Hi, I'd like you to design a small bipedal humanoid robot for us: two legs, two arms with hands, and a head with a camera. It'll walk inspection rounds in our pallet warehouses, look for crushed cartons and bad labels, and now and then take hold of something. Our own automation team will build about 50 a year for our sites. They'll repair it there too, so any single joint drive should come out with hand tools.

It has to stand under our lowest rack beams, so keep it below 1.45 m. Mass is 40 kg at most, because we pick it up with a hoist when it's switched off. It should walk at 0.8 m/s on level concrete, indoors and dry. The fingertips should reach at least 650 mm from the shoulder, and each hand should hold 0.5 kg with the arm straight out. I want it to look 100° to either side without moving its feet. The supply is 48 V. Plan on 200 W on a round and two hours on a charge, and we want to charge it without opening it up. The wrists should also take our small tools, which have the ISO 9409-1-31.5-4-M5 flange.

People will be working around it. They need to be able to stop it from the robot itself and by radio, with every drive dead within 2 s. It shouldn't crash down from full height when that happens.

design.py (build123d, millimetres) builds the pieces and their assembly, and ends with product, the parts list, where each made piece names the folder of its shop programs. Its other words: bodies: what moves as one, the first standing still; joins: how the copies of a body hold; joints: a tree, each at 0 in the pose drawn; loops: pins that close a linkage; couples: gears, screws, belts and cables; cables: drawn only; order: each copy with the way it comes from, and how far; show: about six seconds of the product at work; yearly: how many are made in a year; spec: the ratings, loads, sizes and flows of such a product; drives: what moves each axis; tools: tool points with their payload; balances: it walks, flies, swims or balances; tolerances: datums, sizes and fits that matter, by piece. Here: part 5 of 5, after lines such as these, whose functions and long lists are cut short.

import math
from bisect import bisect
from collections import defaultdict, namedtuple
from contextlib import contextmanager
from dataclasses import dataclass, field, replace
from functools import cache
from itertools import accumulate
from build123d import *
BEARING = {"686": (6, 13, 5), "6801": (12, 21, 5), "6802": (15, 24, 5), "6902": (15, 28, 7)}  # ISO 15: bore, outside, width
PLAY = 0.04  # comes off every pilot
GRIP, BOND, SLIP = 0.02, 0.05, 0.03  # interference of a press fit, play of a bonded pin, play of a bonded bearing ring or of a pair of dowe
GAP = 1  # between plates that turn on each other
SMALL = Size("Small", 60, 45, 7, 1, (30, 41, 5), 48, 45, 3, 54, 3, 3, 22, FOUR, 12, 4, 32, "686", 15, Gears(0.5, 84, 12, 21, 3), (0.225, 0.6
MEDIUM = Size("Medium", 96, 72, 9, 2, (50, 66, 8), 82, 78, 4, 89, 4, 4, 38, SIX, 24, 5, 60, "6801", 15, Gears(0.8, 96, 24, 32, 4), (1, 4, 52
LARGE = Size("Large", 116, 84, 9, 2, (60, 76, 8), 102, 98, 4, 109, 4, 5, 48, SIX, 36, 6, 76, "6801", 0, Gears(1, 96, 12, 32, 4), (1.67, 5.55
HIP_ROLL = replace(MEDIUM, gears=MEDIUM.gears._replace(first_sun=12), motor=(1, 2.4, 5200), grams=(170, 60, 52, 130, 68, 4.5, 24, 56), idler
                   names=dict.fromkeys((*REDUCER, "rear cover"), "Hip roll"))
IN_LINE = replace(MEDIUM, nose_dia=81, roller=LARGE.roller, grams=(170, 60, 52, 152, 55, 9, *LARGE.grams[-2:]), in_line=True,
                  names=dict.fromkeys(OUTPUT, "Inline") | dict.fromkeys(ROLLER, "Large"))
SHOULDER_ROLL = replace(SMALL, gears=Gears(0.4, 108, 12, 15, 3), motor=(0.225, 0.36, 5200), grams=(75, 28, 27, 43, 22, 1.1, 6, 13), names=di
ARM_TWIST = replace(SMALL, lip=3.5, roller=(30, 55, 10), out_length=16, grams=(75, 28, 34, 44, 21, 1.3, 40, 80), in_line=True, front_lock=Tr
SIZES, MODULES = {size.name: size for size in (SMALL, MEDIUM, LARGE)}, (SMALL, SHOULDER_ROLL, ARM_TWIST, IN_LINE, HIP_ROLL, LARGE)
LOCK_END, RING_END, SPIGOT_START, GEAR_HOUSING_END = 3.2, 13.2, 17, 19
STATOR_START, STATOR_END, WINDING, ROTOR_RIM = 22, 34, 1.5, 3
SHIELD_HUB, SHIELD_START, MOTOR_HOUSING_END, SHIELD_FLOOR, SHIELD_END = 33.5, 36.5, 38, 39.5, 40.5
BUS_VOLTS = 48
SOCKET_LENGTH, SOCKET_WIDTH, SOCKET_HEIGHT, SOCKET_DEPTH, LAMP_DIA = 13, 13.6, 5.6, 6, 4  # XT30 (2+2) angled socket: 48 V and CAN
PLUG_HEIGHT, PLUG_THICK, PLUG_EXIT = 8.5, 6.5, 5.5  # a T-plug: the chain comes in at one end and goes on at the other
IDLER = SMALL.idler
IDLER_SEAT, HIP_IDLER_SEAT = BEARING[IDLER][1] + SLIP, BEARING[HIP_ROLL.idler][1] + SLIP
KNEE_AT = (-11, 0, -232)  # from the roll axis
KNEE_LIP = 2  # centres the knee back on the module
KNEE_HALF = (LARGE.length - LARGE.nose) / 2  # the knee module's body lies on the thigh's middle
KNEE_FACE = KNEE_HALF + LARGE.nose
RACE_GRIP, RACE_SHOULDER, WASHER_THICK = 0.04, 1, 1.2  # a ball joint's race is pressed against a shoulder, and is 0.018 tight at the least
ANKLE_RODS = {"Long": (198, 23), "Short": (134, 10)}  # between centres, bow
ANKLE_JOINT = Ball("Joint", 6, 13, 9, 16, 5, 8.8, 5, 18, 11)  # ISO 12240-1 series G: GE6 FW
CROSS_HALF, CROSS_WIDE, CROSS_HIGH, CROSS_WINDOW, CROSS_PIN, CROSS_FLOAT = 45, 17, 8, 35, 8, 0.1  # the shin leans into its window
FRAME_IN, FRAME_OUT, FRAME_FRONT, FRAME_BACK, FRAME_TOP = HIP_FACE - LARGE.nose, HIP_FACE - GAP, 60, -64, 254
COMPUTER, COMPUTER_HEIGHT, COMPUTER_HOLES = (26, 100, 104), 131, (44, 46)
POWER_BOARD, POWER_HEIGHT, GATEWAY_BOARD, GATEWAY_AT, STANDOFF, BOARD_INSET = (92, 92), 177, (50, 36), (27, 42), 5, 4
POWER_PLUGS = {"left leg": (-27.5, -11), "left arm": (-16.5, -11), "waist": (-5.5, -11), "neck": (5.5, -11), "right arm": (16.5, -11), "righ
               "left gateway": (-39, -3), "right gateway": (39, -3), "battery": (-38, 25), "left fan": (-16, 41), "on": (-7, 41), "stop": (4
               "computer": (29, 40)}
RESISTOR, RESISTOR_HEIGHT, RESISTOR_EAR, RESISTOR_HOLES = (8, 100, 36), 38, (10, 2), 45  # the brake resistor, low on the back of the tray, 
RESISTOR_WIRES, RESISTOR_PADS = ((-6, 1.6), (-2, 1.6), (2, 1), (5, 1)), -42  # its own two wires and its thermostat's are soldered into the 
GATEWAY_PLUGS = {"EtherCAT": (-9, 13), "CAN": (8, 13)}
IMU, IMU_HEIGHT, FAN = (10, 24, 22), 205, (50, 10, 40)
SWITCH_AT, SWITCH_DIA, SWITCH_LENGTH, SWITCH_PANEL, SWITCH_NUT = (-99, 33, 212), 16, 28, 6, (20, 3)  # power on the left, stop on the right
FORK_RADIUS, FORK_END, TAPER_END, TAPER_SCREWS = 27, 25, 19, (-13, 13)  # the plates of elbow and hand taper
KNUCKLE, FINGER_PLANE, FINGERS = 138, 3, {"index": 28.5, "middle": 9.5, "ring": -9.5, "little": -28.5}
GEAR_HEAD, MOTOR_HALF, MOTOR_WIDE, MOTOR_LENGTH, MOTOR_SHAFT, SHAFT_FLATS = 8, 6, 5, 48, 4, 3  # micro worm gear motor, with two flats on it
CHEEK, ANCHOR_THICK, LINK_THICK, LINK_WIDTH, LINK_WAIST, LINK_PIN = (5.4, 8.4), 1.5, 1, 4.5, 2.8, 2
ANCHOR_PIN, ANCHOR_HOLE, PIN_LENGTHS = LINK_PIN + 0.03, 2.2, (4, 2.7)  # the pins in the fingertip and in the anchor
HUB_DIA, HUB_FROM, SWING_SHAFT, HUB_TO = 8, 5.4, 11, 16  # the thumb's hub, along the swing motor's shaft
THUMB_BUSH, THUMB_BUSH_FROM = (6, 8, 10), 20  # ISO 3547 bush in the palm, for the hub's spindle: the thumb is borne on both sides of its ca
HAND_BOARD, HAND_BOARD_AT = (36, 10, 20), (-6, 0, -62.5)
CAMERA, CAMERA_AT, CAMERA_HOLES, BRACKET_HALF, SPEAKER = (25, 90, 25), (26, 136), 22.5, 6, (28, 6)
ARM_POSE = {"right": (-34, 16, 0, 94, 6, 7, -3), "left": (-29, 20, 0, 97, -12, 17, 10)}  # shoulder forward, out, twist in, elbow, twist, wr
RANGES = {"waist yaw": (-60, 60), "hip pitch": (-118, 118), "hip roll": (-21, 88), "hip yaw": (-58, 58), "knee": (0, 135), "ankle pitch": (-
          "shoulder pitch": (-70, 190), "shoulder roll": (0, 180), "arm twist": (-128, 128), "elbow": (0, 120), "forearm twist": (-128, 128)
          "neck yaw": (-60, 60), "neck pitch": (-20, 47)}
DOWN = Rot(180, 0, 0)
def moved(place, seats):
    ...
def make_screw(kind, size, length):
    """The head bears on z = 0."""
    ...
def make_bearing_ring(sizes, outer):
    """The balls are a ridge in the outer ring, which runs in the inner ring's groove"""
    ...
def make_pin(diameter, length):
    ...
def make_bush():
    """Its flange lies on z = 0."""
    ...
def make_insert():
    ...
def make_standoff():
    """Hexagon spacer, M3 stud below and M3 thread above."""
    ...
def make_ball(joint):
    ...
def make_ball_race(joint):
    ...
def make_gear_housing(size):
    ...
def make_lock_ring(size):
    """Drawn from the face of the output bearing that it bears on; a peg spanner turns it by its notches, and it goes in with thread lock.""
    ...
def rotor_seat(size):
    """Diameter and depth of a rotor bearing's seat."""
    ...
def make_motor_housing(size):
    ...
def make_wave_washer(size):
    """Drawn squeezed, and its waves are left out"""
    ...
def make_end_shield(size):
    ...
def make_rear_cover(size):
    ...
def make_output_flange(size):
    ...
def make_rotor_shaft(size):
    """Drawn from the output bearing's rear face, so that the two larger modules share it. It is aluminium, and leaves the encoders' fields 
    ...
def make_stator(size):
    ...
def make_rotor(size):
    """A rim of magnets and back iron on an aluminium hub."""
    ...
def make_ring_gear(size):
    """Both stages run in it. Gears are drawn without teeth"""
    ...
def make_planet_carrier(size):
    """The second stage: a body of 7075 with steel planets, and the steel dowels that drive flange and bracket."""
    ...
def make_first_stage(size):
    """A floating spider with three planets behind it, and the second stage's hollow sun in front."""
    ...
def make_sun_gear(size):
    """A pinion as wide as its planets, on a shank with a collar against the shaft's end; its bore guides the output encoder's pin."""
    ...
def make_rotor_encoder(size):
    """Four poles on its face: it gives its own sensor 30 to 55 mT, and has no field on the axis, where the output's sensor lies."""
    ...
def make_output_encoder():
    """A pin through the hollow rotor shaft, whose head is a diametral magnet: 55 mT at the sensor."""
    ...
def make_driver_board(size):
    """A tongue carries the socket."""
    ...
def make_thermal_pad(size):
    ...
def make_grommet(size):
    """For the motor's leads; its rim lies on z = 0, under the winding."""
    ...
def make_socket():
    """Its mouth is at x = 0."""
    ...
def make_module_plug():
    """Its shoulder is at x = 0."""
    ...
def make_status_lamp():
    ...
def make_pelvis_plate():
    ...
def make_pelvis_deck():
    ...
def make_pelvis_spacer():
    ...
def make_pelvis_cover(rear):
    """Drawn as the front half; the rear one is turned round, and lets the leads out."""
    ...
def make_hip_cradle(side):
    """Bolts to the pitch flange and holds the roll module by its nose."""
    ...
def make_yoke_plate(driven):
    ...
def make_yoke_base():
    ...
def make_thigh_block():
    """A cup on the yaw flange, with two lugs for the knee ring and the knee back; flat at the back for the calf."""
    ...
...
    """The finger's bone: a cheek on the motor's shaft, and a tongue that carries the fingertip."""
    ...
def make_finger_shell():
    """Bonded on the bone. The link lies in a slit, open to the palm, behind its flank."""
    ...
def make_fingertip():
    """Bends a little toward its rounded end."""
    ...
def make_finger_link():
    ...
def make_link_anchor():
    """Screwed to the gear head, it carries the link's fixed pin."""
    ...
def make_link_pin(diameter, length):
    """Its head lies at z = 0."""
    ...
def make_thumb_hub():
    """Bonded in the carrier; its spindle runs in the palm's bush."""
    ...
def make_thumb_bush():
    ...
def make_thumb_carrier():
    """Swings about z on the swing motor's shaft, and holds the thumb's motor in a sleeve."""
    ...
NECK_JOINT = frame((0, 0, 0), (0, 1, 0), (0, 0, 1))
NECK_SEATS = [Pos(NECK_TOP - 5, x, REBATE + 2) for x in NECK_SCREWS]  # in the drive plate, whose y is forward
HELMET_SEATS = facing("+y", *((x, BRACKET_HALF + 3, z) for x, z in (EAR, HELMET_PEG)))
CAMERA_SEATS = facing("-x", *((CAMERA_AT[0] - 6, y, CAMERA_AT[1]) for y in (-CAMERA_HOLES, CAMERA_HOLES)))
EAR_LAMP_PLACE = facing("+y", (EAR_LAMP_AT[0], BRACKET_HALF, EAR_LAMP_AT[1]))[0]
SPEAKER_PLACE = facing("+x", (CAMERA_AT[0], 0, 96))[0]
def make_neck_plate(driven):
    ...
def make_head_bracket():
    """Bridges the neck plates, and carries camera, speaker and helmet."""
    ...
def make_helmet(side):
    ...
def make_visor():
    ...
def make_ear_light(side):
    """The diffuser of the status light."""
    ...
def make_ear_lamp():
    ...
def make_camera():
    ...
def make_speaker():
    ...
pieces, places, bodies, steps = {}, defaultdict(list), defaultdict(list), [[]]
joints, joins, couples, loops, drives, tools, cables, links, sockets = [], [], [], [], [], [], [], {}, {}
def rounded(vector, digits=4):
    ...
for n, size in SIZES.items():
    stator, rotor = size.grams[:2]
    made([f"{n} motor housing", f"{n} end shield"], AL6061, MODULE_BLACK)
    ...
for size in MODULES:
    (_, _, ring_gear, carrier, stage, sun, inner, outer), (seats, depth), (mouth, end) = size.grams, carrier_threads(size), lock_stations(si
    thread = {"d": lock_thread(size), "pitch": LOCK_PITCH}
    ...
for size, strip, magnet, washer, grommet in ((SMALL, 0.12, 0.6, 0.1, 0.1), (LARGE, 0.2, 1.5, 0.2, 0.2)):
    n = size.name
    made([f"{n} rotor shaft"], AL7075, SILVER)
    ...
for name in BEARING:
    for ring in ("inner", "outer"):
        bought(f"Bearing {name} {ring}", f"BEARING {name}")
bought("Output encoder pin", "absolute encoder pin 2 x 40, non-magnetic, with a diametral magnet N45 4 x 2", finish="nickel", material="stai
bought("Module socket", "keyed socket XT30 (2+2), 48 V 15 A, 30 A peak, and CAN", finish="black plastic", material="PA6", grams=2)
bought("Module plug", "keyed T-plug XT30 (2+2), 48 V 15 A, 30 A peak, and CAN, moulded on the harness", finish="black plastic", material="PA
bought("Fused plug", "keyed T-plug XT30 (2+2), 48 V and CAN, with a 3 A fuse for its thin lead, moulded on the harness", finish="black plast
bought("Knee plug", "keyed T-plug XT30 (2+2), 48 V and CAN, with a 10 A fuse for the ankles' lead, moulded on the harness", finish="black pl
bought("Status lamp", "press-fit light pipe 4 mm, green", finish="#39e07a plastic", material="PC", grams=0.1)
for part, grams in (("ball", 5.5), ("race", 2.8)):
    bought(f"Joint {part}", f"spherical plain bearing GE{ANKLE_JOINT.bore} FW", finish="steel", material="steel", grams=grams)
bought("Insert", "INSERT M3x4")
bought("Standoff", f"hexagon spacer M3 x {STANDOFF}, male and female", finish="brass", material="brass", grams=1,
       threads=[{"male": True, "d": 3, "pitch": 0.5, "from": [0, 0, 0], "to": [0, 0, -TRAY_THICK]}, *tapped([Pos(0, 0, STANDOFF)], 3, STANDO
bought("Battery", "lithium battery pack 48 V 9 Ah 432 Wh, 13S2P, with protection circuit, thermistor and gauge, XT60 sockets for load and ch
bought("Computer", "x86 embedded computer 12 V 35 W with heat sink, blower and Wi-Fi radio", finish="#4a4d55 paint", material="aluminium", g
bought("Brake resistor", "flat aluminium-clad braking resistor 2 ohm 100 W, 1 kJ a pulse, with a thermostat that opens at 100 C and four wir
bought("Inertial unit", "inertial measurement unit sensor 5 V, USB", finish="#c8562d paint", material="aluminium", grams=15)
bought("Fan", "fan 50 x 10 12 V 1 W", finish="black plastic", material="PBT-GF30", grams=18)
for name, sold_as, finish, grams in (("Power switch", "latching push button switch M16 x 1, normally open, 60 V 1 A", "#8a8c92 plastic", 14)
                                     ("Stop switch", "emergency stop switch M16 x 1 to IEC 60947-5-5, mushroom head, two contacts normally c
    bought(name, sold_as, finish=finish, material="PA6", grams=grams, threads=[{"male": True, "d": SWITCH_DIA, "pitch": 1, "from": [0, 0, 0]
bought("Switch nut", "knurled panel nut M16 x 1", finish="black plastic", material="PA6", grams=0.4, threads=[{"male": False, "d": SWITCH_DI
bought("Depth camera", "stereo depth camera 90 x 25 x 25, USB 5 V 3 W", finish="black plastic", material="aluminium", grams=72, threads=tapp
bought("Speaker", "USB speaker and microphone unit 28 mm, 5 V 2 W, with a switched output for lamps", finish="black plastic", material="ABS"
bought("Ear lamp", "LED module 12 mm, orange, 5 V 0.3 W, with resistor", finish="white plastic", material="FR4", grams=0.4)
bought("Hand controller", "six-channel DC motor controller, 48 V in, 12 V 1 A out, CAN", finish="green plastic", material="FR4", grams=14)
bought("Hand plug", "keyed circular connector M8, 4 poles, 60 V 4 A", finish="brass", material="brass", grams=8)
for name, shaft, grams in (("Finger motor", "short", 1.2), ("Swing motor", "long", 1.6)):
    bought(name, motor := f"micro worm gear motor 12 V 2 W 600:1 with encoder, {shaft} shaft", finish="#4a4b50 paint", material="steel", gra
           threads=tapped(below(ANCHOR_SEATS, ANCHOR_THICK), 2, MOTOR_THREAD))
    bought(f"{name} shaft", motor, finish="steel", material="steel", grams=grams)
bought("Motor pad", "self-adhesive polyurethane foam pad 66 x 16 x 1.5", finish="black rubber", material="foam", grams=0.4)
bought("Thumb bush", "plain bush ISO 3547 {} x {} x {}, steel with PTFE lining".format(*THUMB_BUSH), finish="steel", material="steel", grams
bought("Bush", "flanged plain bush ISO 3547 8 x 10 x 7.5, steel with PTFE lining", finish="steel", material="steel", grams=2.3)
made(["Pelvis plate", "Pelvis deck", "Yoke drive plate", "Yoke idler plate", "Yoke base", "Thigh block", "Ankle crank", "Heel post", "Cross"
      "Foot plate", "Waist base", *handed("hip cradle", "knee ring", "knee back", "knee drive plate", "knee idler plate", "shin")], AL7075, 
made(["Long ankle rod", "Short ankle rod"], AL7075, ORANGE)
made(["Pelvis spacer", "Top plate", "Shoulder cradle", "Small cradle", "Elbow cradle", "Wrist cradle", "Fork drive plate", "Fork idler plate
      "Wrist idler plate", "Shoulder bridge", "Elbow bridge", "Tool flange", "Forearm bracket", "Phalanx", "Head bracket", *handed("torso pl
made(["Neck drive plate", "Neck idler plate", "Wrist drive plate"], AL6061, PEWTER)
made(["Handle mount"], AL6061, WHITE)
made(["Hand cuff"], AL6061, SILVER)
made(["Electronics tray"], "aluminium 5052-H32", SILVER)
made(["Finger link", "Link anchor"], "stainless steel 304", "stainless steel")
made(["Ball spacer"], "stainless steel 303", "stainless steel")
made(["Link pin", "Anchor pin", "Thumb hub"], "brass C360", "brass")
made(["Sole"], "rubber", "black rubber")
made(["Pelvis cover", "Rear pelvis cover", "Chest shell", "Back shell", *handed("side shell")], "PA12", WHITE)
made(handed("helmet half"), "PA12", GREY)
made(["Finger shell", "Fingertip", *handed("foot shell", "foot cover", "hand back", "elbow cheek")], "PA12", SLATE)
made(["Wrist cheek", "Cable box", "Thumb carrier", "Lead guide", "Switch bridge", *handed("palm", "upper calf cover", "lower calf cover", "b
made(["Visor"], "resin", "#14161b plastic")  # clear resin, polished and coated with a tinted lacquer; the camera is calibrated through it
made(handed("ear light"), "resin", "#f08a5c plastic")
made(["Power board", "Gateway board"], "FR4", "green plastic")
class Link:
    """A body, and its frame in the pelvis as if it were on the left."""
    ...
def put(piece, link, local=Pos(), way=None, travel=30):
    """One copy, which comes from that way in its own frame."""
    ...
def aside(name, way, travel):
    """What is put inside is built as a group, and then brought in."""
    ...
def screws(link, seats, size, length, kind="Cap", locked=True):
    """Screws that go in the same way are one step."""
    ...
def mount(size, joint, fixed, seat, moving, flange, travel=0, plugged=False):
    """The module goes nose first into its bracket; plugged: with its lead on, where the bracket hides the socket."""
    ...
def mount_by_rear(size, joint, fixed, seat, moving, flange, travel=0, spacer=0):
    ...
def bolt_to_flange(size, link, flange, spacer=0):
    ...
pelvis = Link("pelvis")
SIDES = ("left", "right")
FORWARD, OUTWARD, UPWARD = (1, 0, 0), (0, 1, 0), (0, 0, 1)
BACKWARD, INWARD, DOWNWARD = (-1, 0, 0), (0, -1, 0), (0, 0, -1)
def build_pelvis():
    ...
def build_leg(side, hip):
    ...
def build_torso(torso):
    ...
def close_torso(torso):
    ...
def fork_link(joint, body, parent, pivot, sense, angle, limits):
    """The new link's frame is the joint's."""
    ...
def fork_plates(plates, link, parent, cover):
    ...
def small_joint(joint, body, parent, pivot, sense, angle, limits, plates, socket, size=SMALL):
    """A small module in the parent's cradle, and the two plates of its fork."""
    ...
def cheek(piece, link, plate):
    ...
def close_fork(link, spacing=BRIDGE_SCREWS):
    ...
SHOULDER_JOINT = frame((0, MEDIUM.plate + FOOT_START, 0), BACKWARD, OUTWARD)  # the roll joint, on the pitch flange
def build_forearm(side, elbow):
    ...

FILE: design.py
def build_elbow(side, upper):
    elbow = fork_link(f"{side} elbow", f"{side} elbow fork", upper, ELBOW_IN_TUBE, -1, ARM_POSE[side][3], RANGES["elbow"])
    with aside(f"{side} elbow", upper.way(UPWARD), 24):
        cradle = put("Elbow cradle", upper, ELBOW_IN_TUBE)
        cover = mount(SMALL, f"{side} elbow", upper, ELBOW_IN_TUBE * CRADLE_MODULE * Rot(0, 0, 180), elbow, CRADLE_MODULE, plugged=True)
    screws(upper, PLUG_SEATS, 3, 8, "Countersunk")
    outer, inner = (put(piece, upper, ELBOW_IN_TUBE * turn, UPWARD, 36) for piece, turn in zip(upper.pair("elbow shell"), (Pos(), DOWN)))
    joins.extend([[outer, cradle, "glue"], [inner, outer, "glue"]])
    fork_plates("Tapered", elbow, upper, cover)
    with aside(f"{side} forearm", elbow.way(FORWARD), 20):
        build_forearm(side, elbow)
    close_fork(elbow, TAPER_SCREWS)
    for piece, plate in zip(elbow.pair("elbow cheek"), FORK_PLATES.values()):
        cheek(piece, elbow, plate)


def build_arm(side, shoulder):
    _, roll, twist, *_ = ARM_POSE[side]
    put("Shoulder cradle", shoulder, SHOULDER_JOINT, FORWARD, 10)
    bolt_to_flange(MEDIUM, shoulder, SHOULDER_JOINT * cradle_foot(MEDIUM))
    limits = [end - 90 for end in RANGES["shoulder roll"]]  # the fork is drawn pointing outward
    fork = small_joint(f"{side} shoulder roll", f"{side} shoulder fork", shoulder, SHOULDER_JOINT, -1, roll - 90, limits, "Fork", -120, SHOULDER_ROLL)
    upper = fork.hinge(f"{side} arm twist", f"{side} upper arm", TWIST_JOINT, twist, RANGES["arm twist"])
    with aside(f"{side} arm", fork.way(FORWARD), 20):
        tube = put(upper.own("arm tube"), upper)
        mount_by_rear(ARM_TWIST, f"{side} arm twist", upper, TWIST_MODULE, fork, TWIST_JOINT * DOWN, ARM_TWIST.length + 6)
        joins.append([put(upper.own("lead duct"), upper, Pos(), BACKWARD, 10), tube, "glue"])
        put("Shoulder bridge", fork, Pos(), BACKWARD, 10)
        bolt_to_flange(ARM_TWIST, fork, TWIST_JOINT * DOWN)
        build_elbow(side, upper)
    close_fork(fork)


def build_head(neck):
    put("Small cradle", neck, NECK_JOINT, FORWARD, 10)
    bolt_to_flange(SMALL, neck, NECK_JOINT * cradle_foot(SMALL))
    fork = small_joint("neck pitch", "head", neck, NECK_JOINT, 1, 0, RANGES["neck pitch"], "Neck", -60)
    head = Link("head", fork.place * NECK_JOINT.inverse())
    with aside("head bracket", head.way(UPWARD), 20):
        bracket = put("Head bracket", head)
        put("Depth camera", head, Pos(), FORWARD, 10)
        screws(head, CAMERA_SEATS, 3, 10)
        joins.append([put("Speaker", head, SPEAKER_PLACE, UPWARD, 10), bracket, "glue"])
        joins.extend([put("Ear lamp", head.on(side), EAR_LAMP_PLACE, UPWARD, 5), bracket, "glue"] for side in SIDES)
    screws(head, both_sides(moved(NECK_JOINT * FORK_PLATES["drive"], NECK_SEATS)), 3, 8)
    halves = []
    for side in SIDES:
        half = head.on(side)
        halves.append(put(half.own("helmet half"), half, Pos(), OUTWARD, 70))
        screws(half, HELMET_SEATS[:1], 3, 8)
        joins.append([put(half.own("ear light"), half, Pos(), OUTWARD, 15), halves[-1], "glue"])
    joins.append([put("Visor", head, Pos(), FORWARD, 50), halves[0], "glue"])  # it only lies on the right half's ledge, so that the helmet opens


torso, hips = build_pelvis()
for side in hips:
    build_leg(side, hips[side])
neck, shoulders = build_torso(torso)
build_head(neck)
close_torso(torso)
for side in shoulders:
    build_arm(side, shoulders[side])


# ================================================================ harness
# Each lead: diameter, start, end, and points on its way, each in the frame of the body beside it. It is long enough for each joint's whole range.
# Cable ties in the torso plates' windows relieve the boards' plugs; ties and those plugs are left out
# Three leads pass the waist through the lead guide, and hang in a bow under it, which the yaw draws out.
# The arm twist draws its slack from a loop behind the shoulder, the forearm twist from a bow on the forearm's inner side.
PAIRED_LEADS = (
    (5, "hip pitch-", "hip roll-", ("pelvis", -63, 18, 5), ("pelvis", -61, 41, 6), ("pelvis", -57, 56, 40), ("pelvis", -55, 63, 48), ("pelvis", -50, 80, 60),
     ("hip", -38, 97, 70), ("hip", -17, 111, 79), ("hip", 16, 125, 79), ("hip", 42, 144, 55)),
    (5, "power leg", "hip pitch+", ("torso", 19.5, 24, 153), ("torso", -20, 16, 80), ("torso", -45.5, 8, 14), ("torso", -51.5, 4.5, -10), ("torso", -52.5, 6, -24.5),
     ("torso", -53.5, 9.5, -31), ("torso", -58.5, 39.5, -55), ("pelvis", -59, 39.5, 91), ("pelvis", -54.5, 13.5, 68), ("pelvis", -49, 7.5, 52)),
    (5, "hip roll+", "hip yaw+", ("hip", 13, 185, -29), ("hip", -5, 191, -57), ("hip yoke", -27, 64, -61), ("hip yoke", -46, 40, -77)),
    (5, "hip yaw-", "knee+", ("hip yoke", -57, -50, -104), ("hip yoke", -47, -75, -137), ("thigh", -27, -86, -170), ("thigh", 2, -88, -204), ("thigh", 42, -64, -236)),
    (4, "knee-", "upper ankle crank-", ("thigh", 50, -37, -158), ("shin", 45, -84, 56), ("shin", 3, -65, -16), ("shin", 18, -64, -60), ("shin", 25, -43, -75)),
    (4, "upper ankle crank+", "lower ankle crank-", ("shin", 29, -26, -149), ("shin", 34, -19, -194)),
    (4, "power arm", "shoulder pitch-", ("torso", 32, 31, 182), ("torso", 35, 62, 185), ("torso", 24, 75, 169)),
    (4, "shoulder pitch+", "shoulder roll-", ("torso", -43.5, 70.5, 164), ("torso", -61, 84, 182), ("torso", -68.5, 102, 204), ("torso", -69, 118.5, 234),
     ("torso", -46.5, 147.5, 278.5), ("shoulder", -30.5, 23.5, 74), ("shoulder", -9, 10.5, 42), ("shoulder", 14.5, 4, 25.5)),
    (4, "shoulder roll+", "arm twist-", ("shoulder", 13.5, 52.5, 37), ("shoulder", -5.5, 74.5, 26), ("shoulder", -33, 77, 0.5), ("shoulder fork", 24, -36, 41),
     ("shoulder fork", 49, -34, 61), ("shoulder fork", 56, -9, 82), ("shoulder fork", 48, 12, 71),
     ("upper arm", -47, 10, -6), ("upper arm", -37.5, 0.5, 11), ("upper arm", -37, 1, 27), ("upper arm", -37.5, 7, 41), ("upper arm", -31, 21, 53),
     ("upper arm", -20, 32, 58.5)),
    (4, "arm twist+", "elbow-", ("upper arm", 21, 32, 64.5), ("upper arm", 25, 24.5, 76.5), ("upper arm", 15.5, 14.5, 88), ("upper arm", -0.5, 3, 92),
     ("upper arm", -17.5, -3, 101), ("upper arm", -24.5, 2.5, 111.5), ("upper arm", -21, 16, 121)),
    (4, "elbow+", "forearm twist+", ("upper arm", 25.5, 30, 119), ("elbow fork", 43, -55, -62.5), ("elbow fork", 65, -50.5, -69), ("elbow fork", 81, -35.5, -43)),

    (4, "forearm twist-", "wrist yaw-", ("elbow fork", 75.5, -30, 21), ("elbow fork", 83.5, -20, 30), ("elbow fork", 97, -15.5, 33), ("elbow fork", 117, -20, 34),
     ("forearm", -20, -35, 1), ("forearm", 1, -46, -3), ("forearm", 33, -43, -9), ("forearm", 45, -40, 7), ("forearm", 30, -42, 40)),
    (4, "wrist yaw+", "wrist pitch+", ("forearm", 23.5, -22, 87), ("wrist", 56.5, -32.5, -37.5), ("wrist", 53.5, -38.5, -59), ("wrist", 30.5, -41.5, -63.5),
     ("wrist", 18, -38.5, -38.5), ("wrist", 37, -29.5, -22.5)),
    (3, "wrist pitch-", "hand plug", ("wrist", 83, -32, -39.5), ("hand", 56, -30.5, 37), ("hand", 56, 1, 33), ("hand", 38, 12.5, 3.5)),
    (1.2, "hand plug inside", "controller supply", ("hand", 32, 17.5, -49), ("hand", 21, 18, -52), ("hand", 9, 16, -55)),
    (1.2, "controller index", "index motor", ("hand", 15, 5.5, -82), ("hand", 25.5, 5.5, -85)),
    (1.2, "controller middle", "middle motor", ("hand", 8.5, 5, -81.5)),
    (1.2, "controller ring", "ring motor", ("hand", -9, 5, -81.5)),
    (1.2, "controller little", "little motor", ("hand", -13, 5, -79), ("hand", -17.5, 5, -83), ("hand", -26, 5.5, -85.5)),
    (1.2, "controller swing", "swing motor", ("hand", -15, 20, -53.5), ("hand", -14.5, 18, -42)),
    (1.6, "controller thumb", "thumb motor", ("hand", 11.5, 12.5, -52.5), ("hand", 21.5, 12.5, -47), ("hand", 34, 12.5, -50), ("hand", 44, 15.5, -53),
     ("hand", 52.5, 15, -61), ("hand", 60, 13, -78), ("thumb base", 28, 24, -44.5), ("thumb base", 42.5, 16, -38), ("thumb base", 47, 6, -20)),
    (2.5, "gateway EtherCAT", "computer below", ("torso", 80, 21, 62)),
    (3, "gateway CAN", "power gateway", ("torso", 82, 39.5, 65), ("torso", 72.5, 58, 81.5), ("torso", 71.5, 66, 109.5), ("torso", 67, 64, 135), ("torso", 55, 70, 158),
     ("torso", 35, 59, 176)),
    (2, "power fan", "fan", ("torso", 39, 27, 209), ("torso", 39, 43, 200), ("torso", 40, 56, 192), ("torso", 35, 70, 183), ("torso", 26, 79, 171),
     ("torso", 13, 80, 161), ("torso", -2, 76, 152), ("torso", -34, 75, 142)),
    (1.2, "lamp output", "ear lamp", ("head", 8.5, 16.5, 108.5)),
)
SWITCH_WAY = (("torso", 32, 10, 216), ("torso", 25, 20, 240), ("torso", 11, 38, 247), ("torso", -12, 43, 246), ("torso", -32, 45, 236), ("torso", -42, 42, 219), ("torso", -55, 34, 212))
SINGLE_LEADS = {"left": (
    (4, "battery", "power battery", ("torso", -68, 0, 201), ("torso", -22, 7, 195), ("torso", -3, 15, 195), ("torso", 25, 31, 199)),
    (1.6, "brake resistor", "brake pads", ("torso", 57.5, 0, 70), ("torso", 60.5, 0, 92), ("torso", 60.5, 0, 112), ("torso", 61.5, 0, 124), ("torso", 61.2, 0, 130),
     ("torso", 58.6, 0, 133.9)),
    (4, "power waist", "waist yaw+", ("torso", 25, 3, 150), ("torso", -20, 0, 80), ("torso", -48.5, 0, 12), ("torso", -52, 2, -24.5), ("torso", -55.5, -4.5, -34.5),
     ("torso", -67, -31.5, -51), ("pelvis", -62, -34.5, 93.5), ("pelvis", -54.5, -14.5, 80)),
    (3, "power neck", "neck yaw+", ("torso", 26, -13, 175), ("torso", 0, -20, 183), ("torso", -26, -24, 194)),
    (3, "neck yaw-", "neck pitch-", ("torso", -37, 34, 228), ("torso", -47, 11, 261), ("neck", -41, -1, -17)),
    (3, "power computer", "computer supply", ("torso", 37, -21, 248), ("torso", 70, -33, 221)),
    (2, "power on", "power switch", *SWITCH_WAY),
    (2.5, "inertial unit", "computer sensor", ("torso", 83, 12, 203), ("torso", 82, 36, 196), ("torso", 79, 58, 188), ("torso", 77, 65, 177)),
    (3, "computer camera", "camera", ("torso", 70, 25, 220), ("torso", 44, 26, 242), ("torso", 22, 12, 268), ("head", 34, 11, 6), ("head", 41, 10, 41),
     ("head", 58, 8, 83), ("head", 18, 20, 95)),
    (2.5, "computer sound", "speaker", ("torso", 73, -24, 220), ("torso", 46, -12, 238), ("torso", 24, -7, 262), ("head", 40, -10, -2), ("head", 40, -10, 32),
     ("head", 8, -9, 57)),
), "right": (
    (2, "power stop", "stop switch", *SWITCH_WAY),
)}
Stop = namedtuple("Stop", "link place way")  # a lead leaves the place's origin that way


def body(side, name):
    return links[f"{side} {name}"] if f"{side} {name}" in links else links[name].on(side)


def terminal(side, name):
    """A module's plug with its end, + or -, or another socket."""
    if name[-1] in "+-":
        link, place, _ = sockets.get(f"{side} {name[:-1]}") or sockets[name[:-1]]
        return Stop(link, place * Pos(PLUG_EXIT, (end := int(name[-1] + "1")) * SOCKET_WIDTH / 2, 0), (0, end, 0))
    if name.startswith("power ") and name not in TERMINALS:
        x, y = POWER_PLUGS.get(f"{side} {name[6:]}") or POWER_PLUGS[name[6:]]
        return Stop(torso, POWER_PLACE * Pos(x, y, 1.6), UPWARD)
    if name.startswith("gateway "):
        return Stop(torso, GATEWAY_PLACES[SIDES.index(side)] * Pos(*GATEWAY_PLUGS[name[8:]], 1.6), UPWARD)
    on, place, way = TERMINALS[name]
    return Stop(body(side, on), place, way)


def lead(side, diameter, start, end, *via):
    first, last = terminal(side, start), terminal(side, end)
    stops = [first, *(Stop(body(side, on), Pos(*point), None) for on, *point in via), last]
    points = [Vector(stop.link.point((0, 0, 0), stop.place)) for stop in stops]
    ways = [(b - a).normalized() + (c - b).normalized() for a, b, c in zip(points, points[1:], points[2:])]
    ways = [Vector(first.link.way(first.way, first.place)), *ways, -Vector(last.link.way(last.way, last.place))]
    ways = [way.normalized() for way in ways]
    across = list(accumulate(ways[1:], lambda last, way: (last - way * last.dot(way)).normalized(), initial=Vector(first.link.way(FORWARD, first.place))))
    if end != "brake pads":  # those wires run as far apart as their pads
        across[0], across[-1] = 2 * across[0], 2 * across[-1]  # the terminals stand 2.5 apart
    for d, shift in WIRES.get(end, ((diameter, 0),)):
        cables.append({"d": d, "finish": "black rubber", "through": [[stop.link.name, rounded(p + a * shift, 2), rounded(w, 3)] for stop, p, w, a in zip(stops, points, ways, across)]})


PAIR, TWO_PAIRS = ((1, -0.625), (1, 0.625)), tuple((1, shift) for shift in (-1.6, -0.55, 0.55, 1.6))
# Single wires, out and back: the stop has a pair for each contact, a hand controller one for 48 V and one for CAN. The other leads are sheathed, with several cores
WIRES = {**dict.fromkeys(("fan", "power switch", "ear lamp"), PAIR), **dict.fromkeys(("stop switch", "controller supply"), TWO_PAIRS),
         "power battery": ((4, -2), (4, 2)), "brake pads": tuple((d, y) for y, d in RESISTOR_WIRES)}
COMPUTER_PORT = TRAY_FACE + 10
CONTROLLER = Pos(HAND_BOARD_AT) * Pos(0, HAND_BOARD[1] / 2, 0)
TERMINALS = {
    "battery": ("torso", BATTERY_SOCKET, UPWARD),
    **dict.fromkeys(("power switch", "stop switch"), ("torso", SWITCH_SEATS["Power switch"] * Pos(0, 0, -SWITCH_LENGTH), DOWNWARD)),
    "fan": ("torso", FAN_PLACE * Pos(-FAN[0] / 2, 0, -FAN[1] / 2), BACKWARD),
    "brake resistor": ("torso", Pos(FRAME_FRONT - RESISTOR[0] / 2, 0, RESISTOR_HEIGHT + RESISTOR[2] / 2) * Rot(0, 0, 90), UPWARD),
    "brake pads": ("torso", POWER_PLACE * Pos(0, RESISTOR_PADS, 0), DOWNWARD),
    "inertial unit": ("torso", Pos(TRAY_FACE + IMU[0], 0, IMU_HEIGHT), FORWARD),
    "computer sensor": ("torso", Pos(COMPUTER_PORT, COMPUTER[1] / 2, COMPUTER_HEIGHT + 35), OUTWARD),
    "computer below": ("torso", Pos(COMPUTER_PORT, 20, COMPUTER_HEIGHT - COMPUTER[2] / 2), DOWNWARD),
    **{f"computer {port}": ("torso", Pos(COMPUTER_PORT - 4, y, COMPUTER_HEIGHT + COMPUTER[2] / 2), UPWARD) for port, y in (("supply", -38), ("sound", -24), ("camera", 26))},
    "camera": ("head", Pos(CAMERA_AT[0], 36, CAMERA_AT[1]), BACKWARD),
    "speaker": ("head", SPEAKER_PLACE * Pos(-6, 10, 0), DOWNWARD),
    "lamp output": ("head", SPEAKER_PLACE * Pos(6, -10, 0), DOWNWARD),
    "ear lamp": ("head", EAR_LAMP_PLACE * Pos(4, 0, 1), UPWARD),
    "hand plug": ("hand", HAND_PLUG * Pos(0, 0, 13), UPWARD),
    "hand plug inside": ("hand", HAND_PLUG * Pos(0, 0, -8), DOWNWARD),
    **{f"controller {port}": ("hand", CONTROLLER * Pos(x, 0, 6), OUTWARD) for port, x in (("supply", 10), ("thumb", 15), ("swing", -8))},
    **{f"controller {finger}": ("hand", CONTROLLER * Pos(x, -0.8, -HAND_BOARD[2] / 2), DOWNWARD) for finger, x in zip(FINGERS, (17, 14, -2, -5))},
    **{f"{finger} motor": ("hand", place * Pos(-MOTOR_LENGTH, -2.5, 0), BACKWARD) for finger, place in FINGER_PLACES.items()},
    "swing motor": ("hand", SWING_PLACE * Pos(2.5 - MOTOR_LENGTH, -MOTOR_HALF, 0), INWARD),
    "thumb motor": ("thumb base", THUMB_PLACE * Pos(2.5 - MOTOR_LENGTH, -MOTOR_HALF, 0), INWARD),
}
for side in SIDES:
    for row in PAIRED_LEADS + SINGLE_LEADS[side]:
        lead(side, *row)


# ================================================================ fits; each band lies on the size as drawn
tolerances = {}


def fits(names, *features):
    """A feature is a point on its axis, its diameter and its band."""
    for name in names:
        tolerances.setdefault(name, {"general": "ISO 2768-fH", "features": []})["features"] += [{"at": rounded(Vector(at)), "d": round(d, 2), "size": band} for at, d, band in features]


def on_axis(*features):
    return [((0, 0, z), d, band) for z, d, band in features]


for size in (*SIZES.values(), IN_LINE, ARM_TWIST):
    pilot = [] if size.in_line else [(-GAP - 3, size.nose_dia - PLAY, "h7")]
    fits([size.piece("gear housing")], *on_axis((size.back - SPIGOT_START - 1, size.bore, "H7"), (size.back + 3, size.roller[1] + SLIP, "H6"), *pilot))
    fits([size.piece("output flange")], *on_axis((1 - size.flange, size.roller[0] - SLIP, "h6"), (1, size.pilot - PLAY, "h7")))
for n, size in SIZES.items():
    z, seat = size.back, rotor_seat(size)[0]
    fits([f"{n} motor housing"], *on_axis((z - SPIGOT_START - 1, size.bore - PLAY, "h7"), (z - SPIGOT_START, seat, "H6"), (z - STATOR_END, size.bore, "H7")))
    fits([f"{n} end shield"], *on_axis((z - SHIELD_START - 1, size.bore - PLAY, "h7"), (z - SHIELD_START, seat, "H6")))
for size in (SMALL, LARGE):
    fits([f"{size.name} rotor shaft"], *on_axis(*((-station, size.shaft - SLIP, "h6") for station in (SPIGOT_START, SHIELD_START))))
for size in (SMALL, MEDIUM, HIP_ROLL):
    fits([size.piece("rear cover")], *on_axis((-size.length - 2, size.stub - PLAY, "h6")))
fits(["Fork idler plate", "Tapered idler plate", "Wrist idler plate", "Neck idler plate"], *on_axis((2, IDLER_SEAT, "H6")))
fits(["Yoke idler plate"], *on_axis((2, HIP_IDLER_SEAT, "H6")))
for name, (length, _) in ANKLE_RODS.items():
    fits([f"{name} ankle rod"], *(((x, 0, 0), ANKLE_JOINT.race - RACE_GRIP, "H6") for x in (0, length)))
fits(["Thumb hub"], *on_axis((-THUMB_BUSH_FROM - 3, THUMB_BUSH[0] - PLAY, "h7")))
fits(["Large rear cover"], *on_axis((KNEE_LIP - LARGE.length, LARGE.dia, "h7")))
for side, way in (("Left", 1), ("Right", -1)):
    fits([f"{side} knee idler plate"], ((0, -way * (KNEE_FACE + 2), 0), IDLER_SEAT, "H6"))
    fits([f"{side} knee back"], ((KNEE_AT[0], way * (KNEE_LIP / 2 - KNEE_HALF), KNEE_AT[2]), LARGE.dia + PLAY, "H7"))
    fits([f"{side} knee back"], ((KNEE_AT[0], -way * (KNEE_FACE + 2), KNEE_AT[2]), BEARING[IDLER][0] - PLAY, "h7"))


def stride(swing, stand):
    return {f"{swing} hip pitch": 35, f"{swing} knee": 70, f"{swing} hip roll": 4, f"{swing} hip yaw": 8, f"{swing} shoulder pitch": -10,
            f"{stand} hip pitch": -6, f"{stand} knee": 0, f"{stand} hip roll": 0, f"{stand} hip yaw": 0, f"{stand} shoulder pitch": 20,
            **{f"{side} {drive} ankle crank": angle for side, angle in ((swing, -12), (stand, 0)) for drive in ANKLE_DRIVES}}


def reach(side):
    return {f"{side} {joint}": angle for joint, angle in (("shoulder pitch", 90), ("shoulder roll", 8), ("arm twist", 15), ("elbow", -45), ("forearm twist", 40), ("wrist yaw", -15), ("wrist pitch", 20))}


def grasp(side):
    return {f"{side} thumb swing": -10, f"{side} thumb": -12, **{f"{side} {finger} finger": 50 for finger in FINGERS}}


def at_rest(*poses):
    return {joint: 0 for pose in poses for joint in pose}


show = [{"move": stride("left", "right"), "seconds": 0.8},
        {"move": stride("right", "left"), "seconds": 0.8},
        {"move": {**at_rest(stride("left", "right")), "waist yaw": 25, "neck yaw": 45, "neck pitch": -15}, "seconds": 1},
        {"move": {"waist yaw": -15, "neck yaw": -35, "neck pitch": 35, **reach("right")}, "seconds": 1.1},
        {"move": {"waist yaw": 0, "neck yaw": 0, **reach("left")}, "seconds": 0.9},
        {"move": {**grasp("left"), **grasp("right")}, "seconds": 0.6},
        {"move": {"neck pitch": 0, **at_rest(*(pose(side) for pose in (reach, grasp) for side in SIDES))}, "seconds": 1}]


def copies(name, piece):
    return [place * piece for place in places[name]]


if __name__ == "__main__":
    assembly = Compound(children=[
        *copies("Pelvis deck", make_pelvis_deck()),  # Pelvis deck
        *copies("Inline gear housing", make_gear_housing(IN_LINE)),  # Inline gear housing
        *copies("Inline output flange", make_output_flange(IN_LINE)),  # Inline output flange
        *copies("Medium gear housing", make_gear_housing(MEDIUM)),  # Medium gear housing
        *copies("Medium output bearing outer", make_bearing_ring(MEDIUM.roller, outer=True)),  # Medium output bearing outer
        *copies("Medium output bearing inner", make_bearing_ring(MEDIUM.roller, outer=False)),  # Medium output bearing inner
        *copies("Medium lock ring", make_lock_ring(MEDIUM)),  # Medium lock ring
        *copies("Medium ring gear", make_ring_gear(IN_LINE)),  # Medium ring gear
        *copies("Medium planet carrier", make_planet_carrier(IN_LINE)),  # Medium planet carrier
        *copies("Medium first stage", make_first_stage(IN_LINE)),  # Medium first stage
        *copies("Medium sun gear", make_sun_gear(IN_LINE)),  # Medium sun gear
        *copies("Medium output flange", make_output_flange(MEDIUM)),  # Medium output flange
        *copies("Medium motor housing", make_motor_housing(MEDIUM)),  # Medium motor housing
        *copies("Large wave washer", make_wave_washer(LARGE)),  # Large wave washer
        *copies("Large rotor shaft", make_rotor_shaft(LARGE)),  # Large rotor shaft
        *copies("Medium stator", make_stator(MEDIUM)),  # Medium stator
        *copies("Medium rotor", make_rotor(MEDIUM)),  # Medium rotor
        *copies("Medium end shield", make_end_shield(MEDIUM)),  # Medium end shield
        *copies("Large grommet", make_grommet(LARGE)),  # Large grommet
        *copies("Large rotor encoder", make_rotor_encoder(LARGE)),  # Large rotor encoder
        *copies("Output encoder pin", make_output_encoder()),  # Output encoder pin
        *copies("Medium thermal pad", make_thermal_pad(MEDIUM)),  # Medium thermal pad
        *copies("Medium driver board", make_driver_board(MEDIUM)),  # Medium driver board
        *copies("Module socket", make_socket()),  # Module socket
        *copies("Medium rear cover", make_rear_cover(MEDIUM)),  # Medium rear cover
        *copies("Module plug", make_module_plug()),  # Module plug
        *copies("Pelvis plate", make_pelvis_plate()),  # Pelvis plate
        *copies("Large gear housing", make_gear_housing(LARGE)),  # Large gear housing
        *copies("Large output bearing outer", make_bearing_ring(LARGE.roller, outer=True)),  # Large output bearing outer
        *copies("Large output bearing inner", make_bearing_ring(LARGE.roller, outer=False)),  # Large output bearing inner
        *copies("Large lock ring", make_lock_ring(LARGE)),  # Large lock ring
        *copies("Large ring gear", make_ring_gear(LARGE)),  # Large ring gear
        *copies("Large planet carrier", make_planet_carrier(LARGE)),  # Large planet carrier
        *copies("Large first stage", make_first_stage(LARGE)),  # Large first stage
        *copies("Large sun gear", make_sun_gear(LARGE)),  # Large sun gear
        *copies("Large output flange", make_output_flange(LARGE)),  # Large output flange
        *copies("Large motor housing", make_motor_housing(LARGE)),  # Large motor housing
        *copies("Large stator", make_stator(LARGE)),  # Large stator
        *copies("Large rotor", make_rotor(LARGE)),  # Large rotor
        *copies("Large end shield", make_end_shield(LARGE)),  # Large end shield
        *copies("Large thermal pad", make_thermal_pad(LARGE)),  # Large thermal pad
        *copies("Large driver board", make_driver_board(LARGE)),  # Large driver board
        *copies("Large rear cover", make_rear_cover(LARGE)),  # Large rear cover
        *copies("Pelvis spacer", make_pelvis_spacer()),  # Pelvis spacer
        *copies("Pelvis cover", make_pelvis_cover(rear=False)),  # Pelvis cover
        *copies("Rear pelvis cover", make_pelvis_cover(rear=True)),  # Rear pelvis cover
        *copies("Left hip cradle", make_hip_cradle("left")),  # Left hip cradle
        *copies("Hip roll ring gear", make_ring_gear(HIP_ROLL)),  # Hip roll ring gear
        *copies("Hip roll planet carrier", make_planet_carrier(HIP_ROLL)),  # Hip roll planet carrier
        *copies("Hip roll first stage", make_first_stage(HIP_ROLL)),  # Hip roll first stage
        *copies("Hip roll sun gear", make_sun_gear(HIP_ROLL)),  # Hip roll sun gear
        *copies("Hip roll rear cover", make_rear_cover(HIP_ROLL)),  # Hip roll rear cover
        *copies("Yoke drive plate", make_yoke_plate(driven=True)),  # Yoke drive plate
        *copies("Yoke idler plate", make_yoke_plate(driven=False)),  # Yoke idler plate
        *copies("Yoke base", make_yoke_base()),  # Yoke base
        *copies("Thigh block", make_thigh_block()),  # Thigh block
        *copies("Left knee ring", make_knee_ring("left")),  # Left knee ring
        *copies("Left knee back", make_knee_back("left")),  # Left knee back
        *copies("Knee plug", make_module_plug()),  # Knee plug
        *copies("Left shin", make_shin("left")),  # Left shin
        *copies("Small gear housing", make_gear_housing(SMALL)),  # Small gear housing
        *copies("Small output bearing outer", make_bearing_ring(SMALL.roller, outer=True)),  # Small output bearing outer
        *copies("Small output bearing inner", make_bearing_ring(SMALL.roller, outer=False)),  # Small output bearing inner
        *copies("Small lock ring", make_lock_ring(SMALL)),  # Small lock ring
        *copies("Small ring gear", make_ring_gear(SMALL)),  # Small ring gear
        *copies("Small planet carrier", make_planet_carrier(SMALL)),  # Small planet carrier
        *copies("Small first stage", make_first_stage(SMALL)),  # Small first stage
        *copies("Small sun gear", make_sun_gear(SMALL)),  # Small sun gear
        *copies("Small output flange", make_output_flange(SMALL)),  # Small output flange
        *copies("Small motor housing", make_motor_housing(SMALL)),  # Small motor housing
        *copies("Small wave washer", make_wave_washer(SMALL)),  # Small wave washer
        *copies("Small rotor shaft", make_rotor_shaft(SMALL)),  # Small rotor shaft
        *copies("Small stator", make_stator(SMALL)),  # Small stator
        *copies("Small rotor", make_rotor(SMALL)),  # Small rotor
        *copies("Small end shield", make_end_shield(SMALL)),  # Small end shield
        *copies("Small grommet", make_grommet(SMALL)),  # Small grommet
        *copies("Small rotor encoder", make_rotor_encoder(SMALL)),  # Small rotor encoder
        *copies("Small thermal pad", make_thermal_pad(SMALL)),  # Small thermal pad
        *copies("Small driver board", make_driver_board(SMALL)),  # Small driver board
        *copies("Small rear cover", make_rear_cover(SMALL)),  # Small rear cover
        *copies("Status lamp", make_status_lamp()),  # Status lamp
        *copies("Left upper calf cover", make_calf_cover("left", "upper")),  # Left upper calf cover
        *copies("Left lower calf cover", make_calf_cover("left", "lower")),  # Left lower calf cover
        *copies("Bush", make_bush()),  # Bush
        *copies("Cross", make_cross(CROSS_HIGH)),  # Cross
        *copies("Ankle seat", make_ankle_seat()),  # Ankle seat
        *copies("Foot plate", make_foot_plate()),  # Foot plate
        *copies("Heel post", make_heel_post()),  # Heel post
        *copies("Left foot shell", make_foot_shell("left")),  # Left foot shell
        *copies("Right foot shell", make_foot_shell("right")),  # Right foot shell
        *copies("Left foot cover", make_foot_cover("left")),  # Left foot cover
        *copies("Right foot cover", make_foot_cover("right")),  # Right foot cover
        *copies("Sole", make_sole()),  # Sole
        *copies("Long ankle rod", make_rod(ANKLE_JOINT, *ANKLE_RODS["Long"])),  # Long ankle rod
        *copies("Joint race", make_ball_race(ANKLE_JOINT)),  # Joint race
        *copies("Joint ball", make_ball(ANKLE_JOINT)),  # Joint ball
        *copies("Ankle crank", make_ankle_crank()),  # Ankle crank
        *copies("Ball spacer", make_ball_spacer(ANKLE_JOINT)),  # Ball spacer
        *copies("Short ankle rod", make_rod(ANKLE_JOINT, *ANKLE_RODS["Short"])),  # Short ankle rod
        *copies("Left knee drive plate", make_knee_plate("left", driven=True)),  # Left knee drive plate
        *copies("Left knee idler plate", make_knee_plate("left", driven=False)),  # Left knee idler plate
        *copies("Right hip cradle", make_hip_cradle("right")),  # Right hip cradle
        *copies("Right knee ring", make_knee_ring("right")),  # Right knee ring
        *copies("Right knee back", make_knee_back("right")),  # Right knee back
        *copies("Right shin", make_shin("right")),  # Right shin
        *copies("Right upper calf cover", make_calf_cover("right", "upper")),  # Right upper calf cover
        *copies("Right lower calf cover", make_calf_cover("right", "lower")),  # Right lower calf cover
        *copies("Right knee drive plate", make_knee_plate("right", driven=True)),  # Right knee drive plate
        *copies("Right knee idler plate", make_knee_plate("right", driven=False)),  # Right knee idler plate
        *copies("Waist base", make_waist_base()),  # Waist base
        *copies("Lead guide", make_lead_guide()),  # Lead guide
        *copies("Left torso plate", make_torso_plate("left")),  # Left torso plate
        *copies("Left belly pan", make_belly_pan("left")),  # Left belly pan
        *copies("Right belly pan", make_belly_pan("right")),  # Right belly pan
        *copies("Right torso plate", make_torso_plate("right")),  # Right torso plate
        *copies("Top plate", make_top_plate()),  # Top plate
        *copies("Electronics tray", make_electronics_tray()),  # Electronics tray
        *copies("Standoff", make_standoff()),  # Standoff
        *copies("Power board", make_flat_board(POWER_BOARD)),  # Power board
        *copies("Gateway board", make_flat_board(GATEWAY_BOARD)),  # Gateway board
        *copies("Brake resistor", make_brake_resistor()),  # Brake resistor
        *copies("Computer", make_computer()),  # Computer
        *copies("Inertial unit", make_inertial_unit()),  # Inertial unit
        *copies("Battery", make_battery()),  # Battery
        *copies("Handle", make_handle()),  # Handle
        *copies("Handle mount", make_handle_mount()),  # Handle mount
        *copies("Small cradle", make_cradle(SMALL)),  # Small cradle
        *copies("Neck drive plate", make_neck_plate(driven=True)),  # Neck drive plate
        *copies("Neck idler plate", make_neck_plate(driven=False)),  # Neck idler plate
        *copies("Head bracket", make_head_bracket()),  # Head bracket
        *copies("Depth camera", make_camera()),  # Depth camera
        *copies("Speaker", make_speaker()),  # Speaker
        *copies("Ear lamp", make_ear_lamp()),  # Ear lamp
        *copies("Left helmet half", make_helmet("left")),  # Left helmet half
        *copies("Left ear light", make_ear_light("left")),  # Left ear light
        *copies("Right helmet half", make_helmet("right")),  # Right helmet half
        *copies("Right ear light", make_ear_light("right")),  # Right ear light
        *copies("Visor", make_visor()),  # Visor
        *copies("Left side shell", make_side_shell("left")),  # Left side shell
        *copies("Insert", make_insert()),  # Insert
        *copies("Right side shell", make_side_shell("right")),  # Right side shell
        *copies("Fan", make_fan()),  # Fan
        *copies("Chest shell", make_chest_shell()),  # Chest shell
        *copies("Back shell", make_back_shell()),  # Back shell
        *copies("Switch bridge", make_switch_bridge()),  # Switch bridge
        *copies("Stop switch", make_panel_switch(mushroom=True)),  # Stop switch
        *copies("Switch nut", make_switch_nut()),  # Switch nut
        *copies("Power switch", make_panel_switch(mushroom=False)),  # Power switch
        *copies("Shoulder cradle", make_cradle(MEDIUM)),  # Shoulder cradle
        *copies("Shoulder roll ring gear", make_ring_gear(SHOULDER_ROLL)),  # Shoulder roll ring gear
        *copies("Shoulder roll planet carrier", make_planet_carrier(SHOULDER_ROLL)),  # Shoulder roll planet carrier
        *copies("Shoulder roll first stage", make_first_stage(SHOULDER_ROLL)),  # Shoulder roll first stage
        *copies("Shoulder roll sun gear", make_sun_gear(SHOULDER_ROLL)),  # Shoulder roll sun gear
        *copies("Fork drive plate", make_fork_plate(driven=True)),  # Fork drive plate
        *copies("Fork idler plate", make_fork_plate(driven=False)),  # Fork idler plate
        *copies("Shoulder bridge", make_shoulder_bridge()),  # Shoulder bridge
        *copies("Arm twist gear housing", make_gear_housing(ARM_TWIST)),  # Arm twist gear housing
        *copies("Arm twist lock ring", make_lock_ring(ARM_TWIST)),  # Arm twist lock ring
        *copies("Arm twist ring gear", make_ring_gear(ARM_TWIST)),  # Arm twist ring gear
        *copies("Arm twist planet carrier", make_planet_carrier(ARM_TWIST)),  # Arm twist planet carrier
        *copies("Arm twist first stage", make_first_stage(ARM_TWIST)),  # Arm twist first stage
        *copies("Arm twist sun gear", make_sun_gear(ARM_TWIST)),  # Arm twist sun gear
        *copies("Arm twist output flange", make_output_flange(ARM_TWIST)),  # Arm twist output flange
        *copies("Arm twist output bearing outer", make_bearing_ring(ARM_TWIST.roller, outer=True)),  # Arm twist output bearing outer
        *copies("Arm twist output bearing inner", make_bearing_ring(ARM_TWIST.roller, outer=False)),  # Arm twist output bearing inner
        *copies("Left lead duct", make_lead_duct("left")),  # Left lead duct
        *copies("Right lead duct", make_lead_duct("right")),  # Right lead duct
        *copies("Left arm tube", make_arm_tube("left")),  # Left arm tube
        *copies("Right arm tube", make_arm_tube("right")),  # Right arm tube
        *copies("Elbow cradle", make_elbow_cradle()),  # Elbow cradle
        *copies("Left elbow shell", make_elbow_shell("left")),  # Left elbow shell
        *copies("Right elbow shell", make_elbow_shell("right")),  # Right elbow shell
        *copies("Left elbow cheek", make_elbow_cheek("left")),  # Left elbow cheek
        *copies("Right elbow cheek", make_elbow_cheek("right")),  # Right elbow cheek
        *copies("Tapered drive plate", make_tapered_plate(driven=True)),  # Tapered drive plate
        *copies("Tapered idler plate", make_tapered_plate(driven=False)),  # Tapered idler plate
        *copies("Elbow bridge", make_elbow_bridge()),  # Elbow bridge
        *copies("Cable box", make_cable_box()),  # Cable box
        *copies("Forearm bracket", make_forearm_bracket()),  # Forearm bracket
        *copies("Wrist cheek", make_wrist_cheek()),  # Wrist cheek
        *copies("Wrist drive plate", make_wrist_plate(driven=True)),  # Wrist drive plate
        *copies("Wrist idler plate", make_wrist_plate(driven=False)),  # Wrist idler plate
        *copies("Wrist cradle", make_wrist_cradle()),  # Wrist cradle
        *copies("Fused plug", make_module_plug()),  # Fused plug
        *copies("Tool flange", make_tool_flange()),  # Tool flange
        *copies("Hand cuff", make_hand_cuff()),  # Hand cuff
        *copies("Left palm", make_palm("left")),  # Left palm
        *copies("Hand controller", make_hand_controller()),  # Hand controller
        *copies("Finger motor", make_finger_motor()),  # Finger motor
        *copies("Finger motor shaft", make_motor_shaft(CHEEK[1])),  # Finger motor shaft
        *copies("Phalanx", make_phalanx()),  # Phalanx
        *copies("Fingertip", make_fingertip()),  # Fingertip
        *copies("Link anchor", make_link_anchor()),  # Link anchor
        *copies("Finger link", make_finger_link()),  # Finger link
        *copies("Anchor pin", make_link_pin(ANCHOR_PIN, PIN_LENGTHS[1])),  # Anchor pin
        *copies("Link pin", make_link_pin(LINK_PIN - BOND, PIN_LENGTHS[0])),  # Link pin
        *copies("Swing motor", make_finger_motor()),  # Swing motor
        *copies("Swing motor shaft", make_motor_shaft(SWING_SHAFT)),  # Swing motor shaft
        *copies("Thumb carrier", make_thumb_carrier()),  # Thumb carrier
        *copies("Thumb hub", make_thumb_hub()),  # Thumb hub
        *copies("Thumb bush", make_thumb_bush()),  # Thumb bush

        *copies("Left hand back", make_hand_back("left")),  # Left hand back
        *copies("Motor pad", make_motor_pad()),  # Motor pad
        *copies("Hand plug", make_hand_plug()),  # Hand plug
        *copies("Finger shell", make_finger_shell()),  # Finger shell
        *copies("Right palm", make_palm("right")),  # Right palm
        *copies("Right hand back", make_hand_back("right")),  # Right hand back
        *copies("Bearing 686 inner", make_bearing_ring(BEARING["686"], outer=False)),  # Bearing 686 inner
        *copies("Bearing 686 outer", make_bearing_ring(BEARING["686"], outer=True)),  # Bearing 686 outer
        *copies("Bearing 6801 inner", make_bearing_ring(BEARING["6801"], outer=False)),  # Bearing 6801 inner
        *copies("Bearing 6801 outer", make_bearing_ring(BEARING["6801"], outer=True)),  # Bearing 6801 outer
        *copies("Bearing 6802 inner", make_bearing_ring(BEARING["6802"], outer=False)),  # Bearing 6802 inner
        *copies("Bearing 6802 outer", make_bearing_ring(BEARING["6802"], outer=True)),  # Bearing 6802 outer
        *copies("Bearing 6902 inner", make_bearing_ring(BEARING["6902"], outer=False)),  # Bearing 6902 inner
        *copies("Bearing 6902 outer", make_bearing_ring(BEARING["6902"], outer=True)),  # Bearing 6902 outer
        *copies("Button screw M3x6, thread lock", make_screw("Button", 3, 6)),  # Button screw M3x6, thread lock
        *copies("Button screw M6x16, thread lock", make_screw("Button", 6, 16)),  # Button screw M6x16, thread lock
        *copies("Cap screw M2x5, thread lock", make_screw("Cap", 2, 5)),  # Cap screw M2x5, thread lock
        *copies("Cap screw M3x5, thread lock", make_screw("Cap", 3, 5)),  # Cap screw M3x5, thread lock
        *copies("Cap screw M3x6", make_screw("Cap", 3, 6)),  # Cap screw M3x6
        *copies("Cap screw M3x6, thread lock", make_screw("Cap", 3, 6)),  # Cap screw M3x6, thread lock
        *copies("Cap screw M3x8, thread lock", make_screw("Cap", 3, 8)),  # Cap screw M3x8, thread lock
        *copies("Cap screw M3x10, thread lock", make_screw("Cap", 3, 10)),  # Cap screw M3x10, thread lock
        *copies("Cap screw M3x12, thread lock", make_screw("Cap", 3, 12)),  # Cap screw M3x12, thread lock
        *copies("Cap screw M3x16, thread lock", make_screw("Cap", 3, 16)),  # Cap screw M3x16, thread lock
        *copies("Cap screw M3x20, thread lock", make_screw("Cap", 3, 20)),  # Cap screw M3x20, thread lock
        *copies("Cap screw M3x25, thread lock", make_screw("Cap", 3, 25)),  # Cap screw M3x25, thread lock
        *copies("Cap screw M3x30, thread lock", make_screw("Cap", 3, 30)),  # Cap screw M3x30, thread lock
        *copies("Cap screw M4x10, thread lock", make_screw("Cap", 4, 10)),  # Cap screw M4x10, thread lock
        *copies("Cap screw M4x12", make_screw("Cap", 4, 12)),  # Cap screw M4x12
        *copies("Cap screw M4x12, thread lock", make_screw("Cap", 4, 12)),  # Cap screw M4x12, thread lock
        *copies("Cap screw M4x16, thread lock", make_screw("Cap", 4, 16)),  # Cap screw M4x16, thread lock
        *copies("Cap screw M4x35, thread lock", make_screw("Cap", 4, 35)),  # Cap screw M4x35, thread lock
        *copies("Cap screw M5x12, thread lock", make_screw("Cap", 5, 12)),  # Cap screw M5x12, thread lock
        *copies("Cap screw M5x16, thread lock", make_screw("Cap", 5, 16)),  # Cap screw M5x16, thread lock
        *copies("Cap screw M6x12, thread lock", make_screw("Cap", 6, 12)),  # Cap screw M6x12, thread lock
        *copies("Cap screw M6x25, thread lock", make_screw("Cap", 6, 25)),  # Cap screw M6x25, thread lock
        *copies("Countersunk screw M3x8, thread lock", make_screw("Countersunk", 3, 8)),  # Countersunk screw M3x8, thread lock
        *copies("Pin 3x10", make_pin(3, 10)),  # Pin 3x10
        *copies("Pin 4x14", make_pin(4, 14)),  # Pin 4x14
        *copies("Pin 5x10", make_pin(5, 10)),  # Pin 5x10
        *copies("Pin 5x12", make_pin(5, 12)),  # Pin 5x12
        *copies("Pin 6x16", make_pin(6, 16)),  # Pin 6x16
        *copies("Pin 8x18", make_pin(8, 18)),  # Pin 8x18
        *copies("Pin 8x32", make_pin(8, 32)),  # Pin 8x32
        *copies("Set screw M2x4, thread lock", make_screw("Set", 2, 4)),  # Set screw M2x4, thread lock
        *copies("Tapping screw 2.2x6.5", make_screw("Tapping", 2.2, 6.5)),  # Tapping screw 2.2x6.5
        *copies("Tapping screw 2.9x9.5", make_screw("Tapping", 2.9, 9.5)),  # Tapping screw 2.9x9.5
        *copies("Tapping screw 2.9x16", make_screw("Tapping", 2.9, 16)),  # Tapping screw 2.9x16
    ])

product = {
    "name": "Bipedal humanoid robot for warehouse inspection",
    "yearly": 50,
    "pieces": pieces,
    "bodies": bodies,
    "joins": joins,
    "joints": joints,
    "loops": loops,
    "couples": couples,
    "drives": drives,
    "tools": tools,
    "balances": True,
    # Rails
    #   48 V, 30 A        13S2P battery, 9 Ah -> XT60 and two wires of 4 mm2 -> 30 A fuse, shunt and two drive switches in series on the power board -> six XT30 (2+2)
    #                     branches, each with its fuse: legs 15 A, waist and arms 10 A, neck 5 A. The knee's plug has 10 A for the ankles, the wrist's 3 A for the hand.
    #                     Each branch lead carries 48 V and CAN FD from module to module, in FEP cores: 1.5 mm2 in a lead of 5 mm, 0.75 in one of 4, 0.34 in one of 3.
    #                     At its fuse's current no lead makes over 8 W a metre. The fuses are time-lag, and pass twice their current for a second.
    #                     The drivers draw power, not phase current: the controller keeps each branch's mean under its fuse, a leg's peak under 30 A,
    #                     and all under 60 A, which is 2.9 kW; a walk takes 200 W.
    #                     A gateway terminates each bus at its start; the second 120 ohms is moulded into the last plug
    #                     Braking energy that the battery can't take goes from 57 V through the power board's chopper and a 10 A fuse into the brake resistor, 1.65 kW.
    #                     Half a second of that, or a mean of 75 W, opens both drive switches; the resistor's thermostat calls a stop
    #   12 V, 5 A         converter on the power board, ahead of the drive switches, behind 3 A and a damper -> computer and two fans, a lead each
    #   5 V, 3 A          the computer's ports -> gateways, inertial unit, camera, speaker and ear lamps
    #   12 V, 3.3 V       made on each driver board for its gates and logic; 12 V, 1 A on each hand controller for its motors
    # Loads and inputs
    #   module motors     the driver board in the same module, by three phase leads: 10 A peak in the small size, 60 A in the medium and the large
    #   encoders          two angle sensors on each driver board, for rotor and output; the winding's thermistor has its pair beside the phase leads.
    #                     The output's magnet also reaches the rotor's sensor: the controller takes that off by a table made at calibration
    #   brakes            none: the modules can be driven backwards, and the robot crouches before it is switched off
    #   hand motors       six a hand, each by its own lead from the hand controller, which ends the arm's branch
    #   gateways          EtherCAT lead from the computer; three CAN FD buses each, by one lead to the power board's branch sockets.
    #                     That lead also brings one channel of the stop: its latch, the short-circuit trip, and the voltage behind its switch
    #   power switch      its lead goes to the power board, and enables the converter
    #   stop button       each of its two contacts, in series with one of the radio stop's two, holds the latch of one drive switch. At a stop the robot has 1.2 s
    #                     to crouch; then either switch cuts all six branches, and the computer runs on. Only the sender's start button brings the drives back
    #   camera, inertial unit, speaker   a lead each from the computer; the ear lamps hang on the speaker's lamp output
    "cables": cables,
    "tolerances": tolerances,
    "order": steps[0],
    "show": show,
    "spec": {"size": [None, None, 1300], "grams": 34300, "volts": BUS_VOLTS, "watts": 200, "run_hours": 2},
}
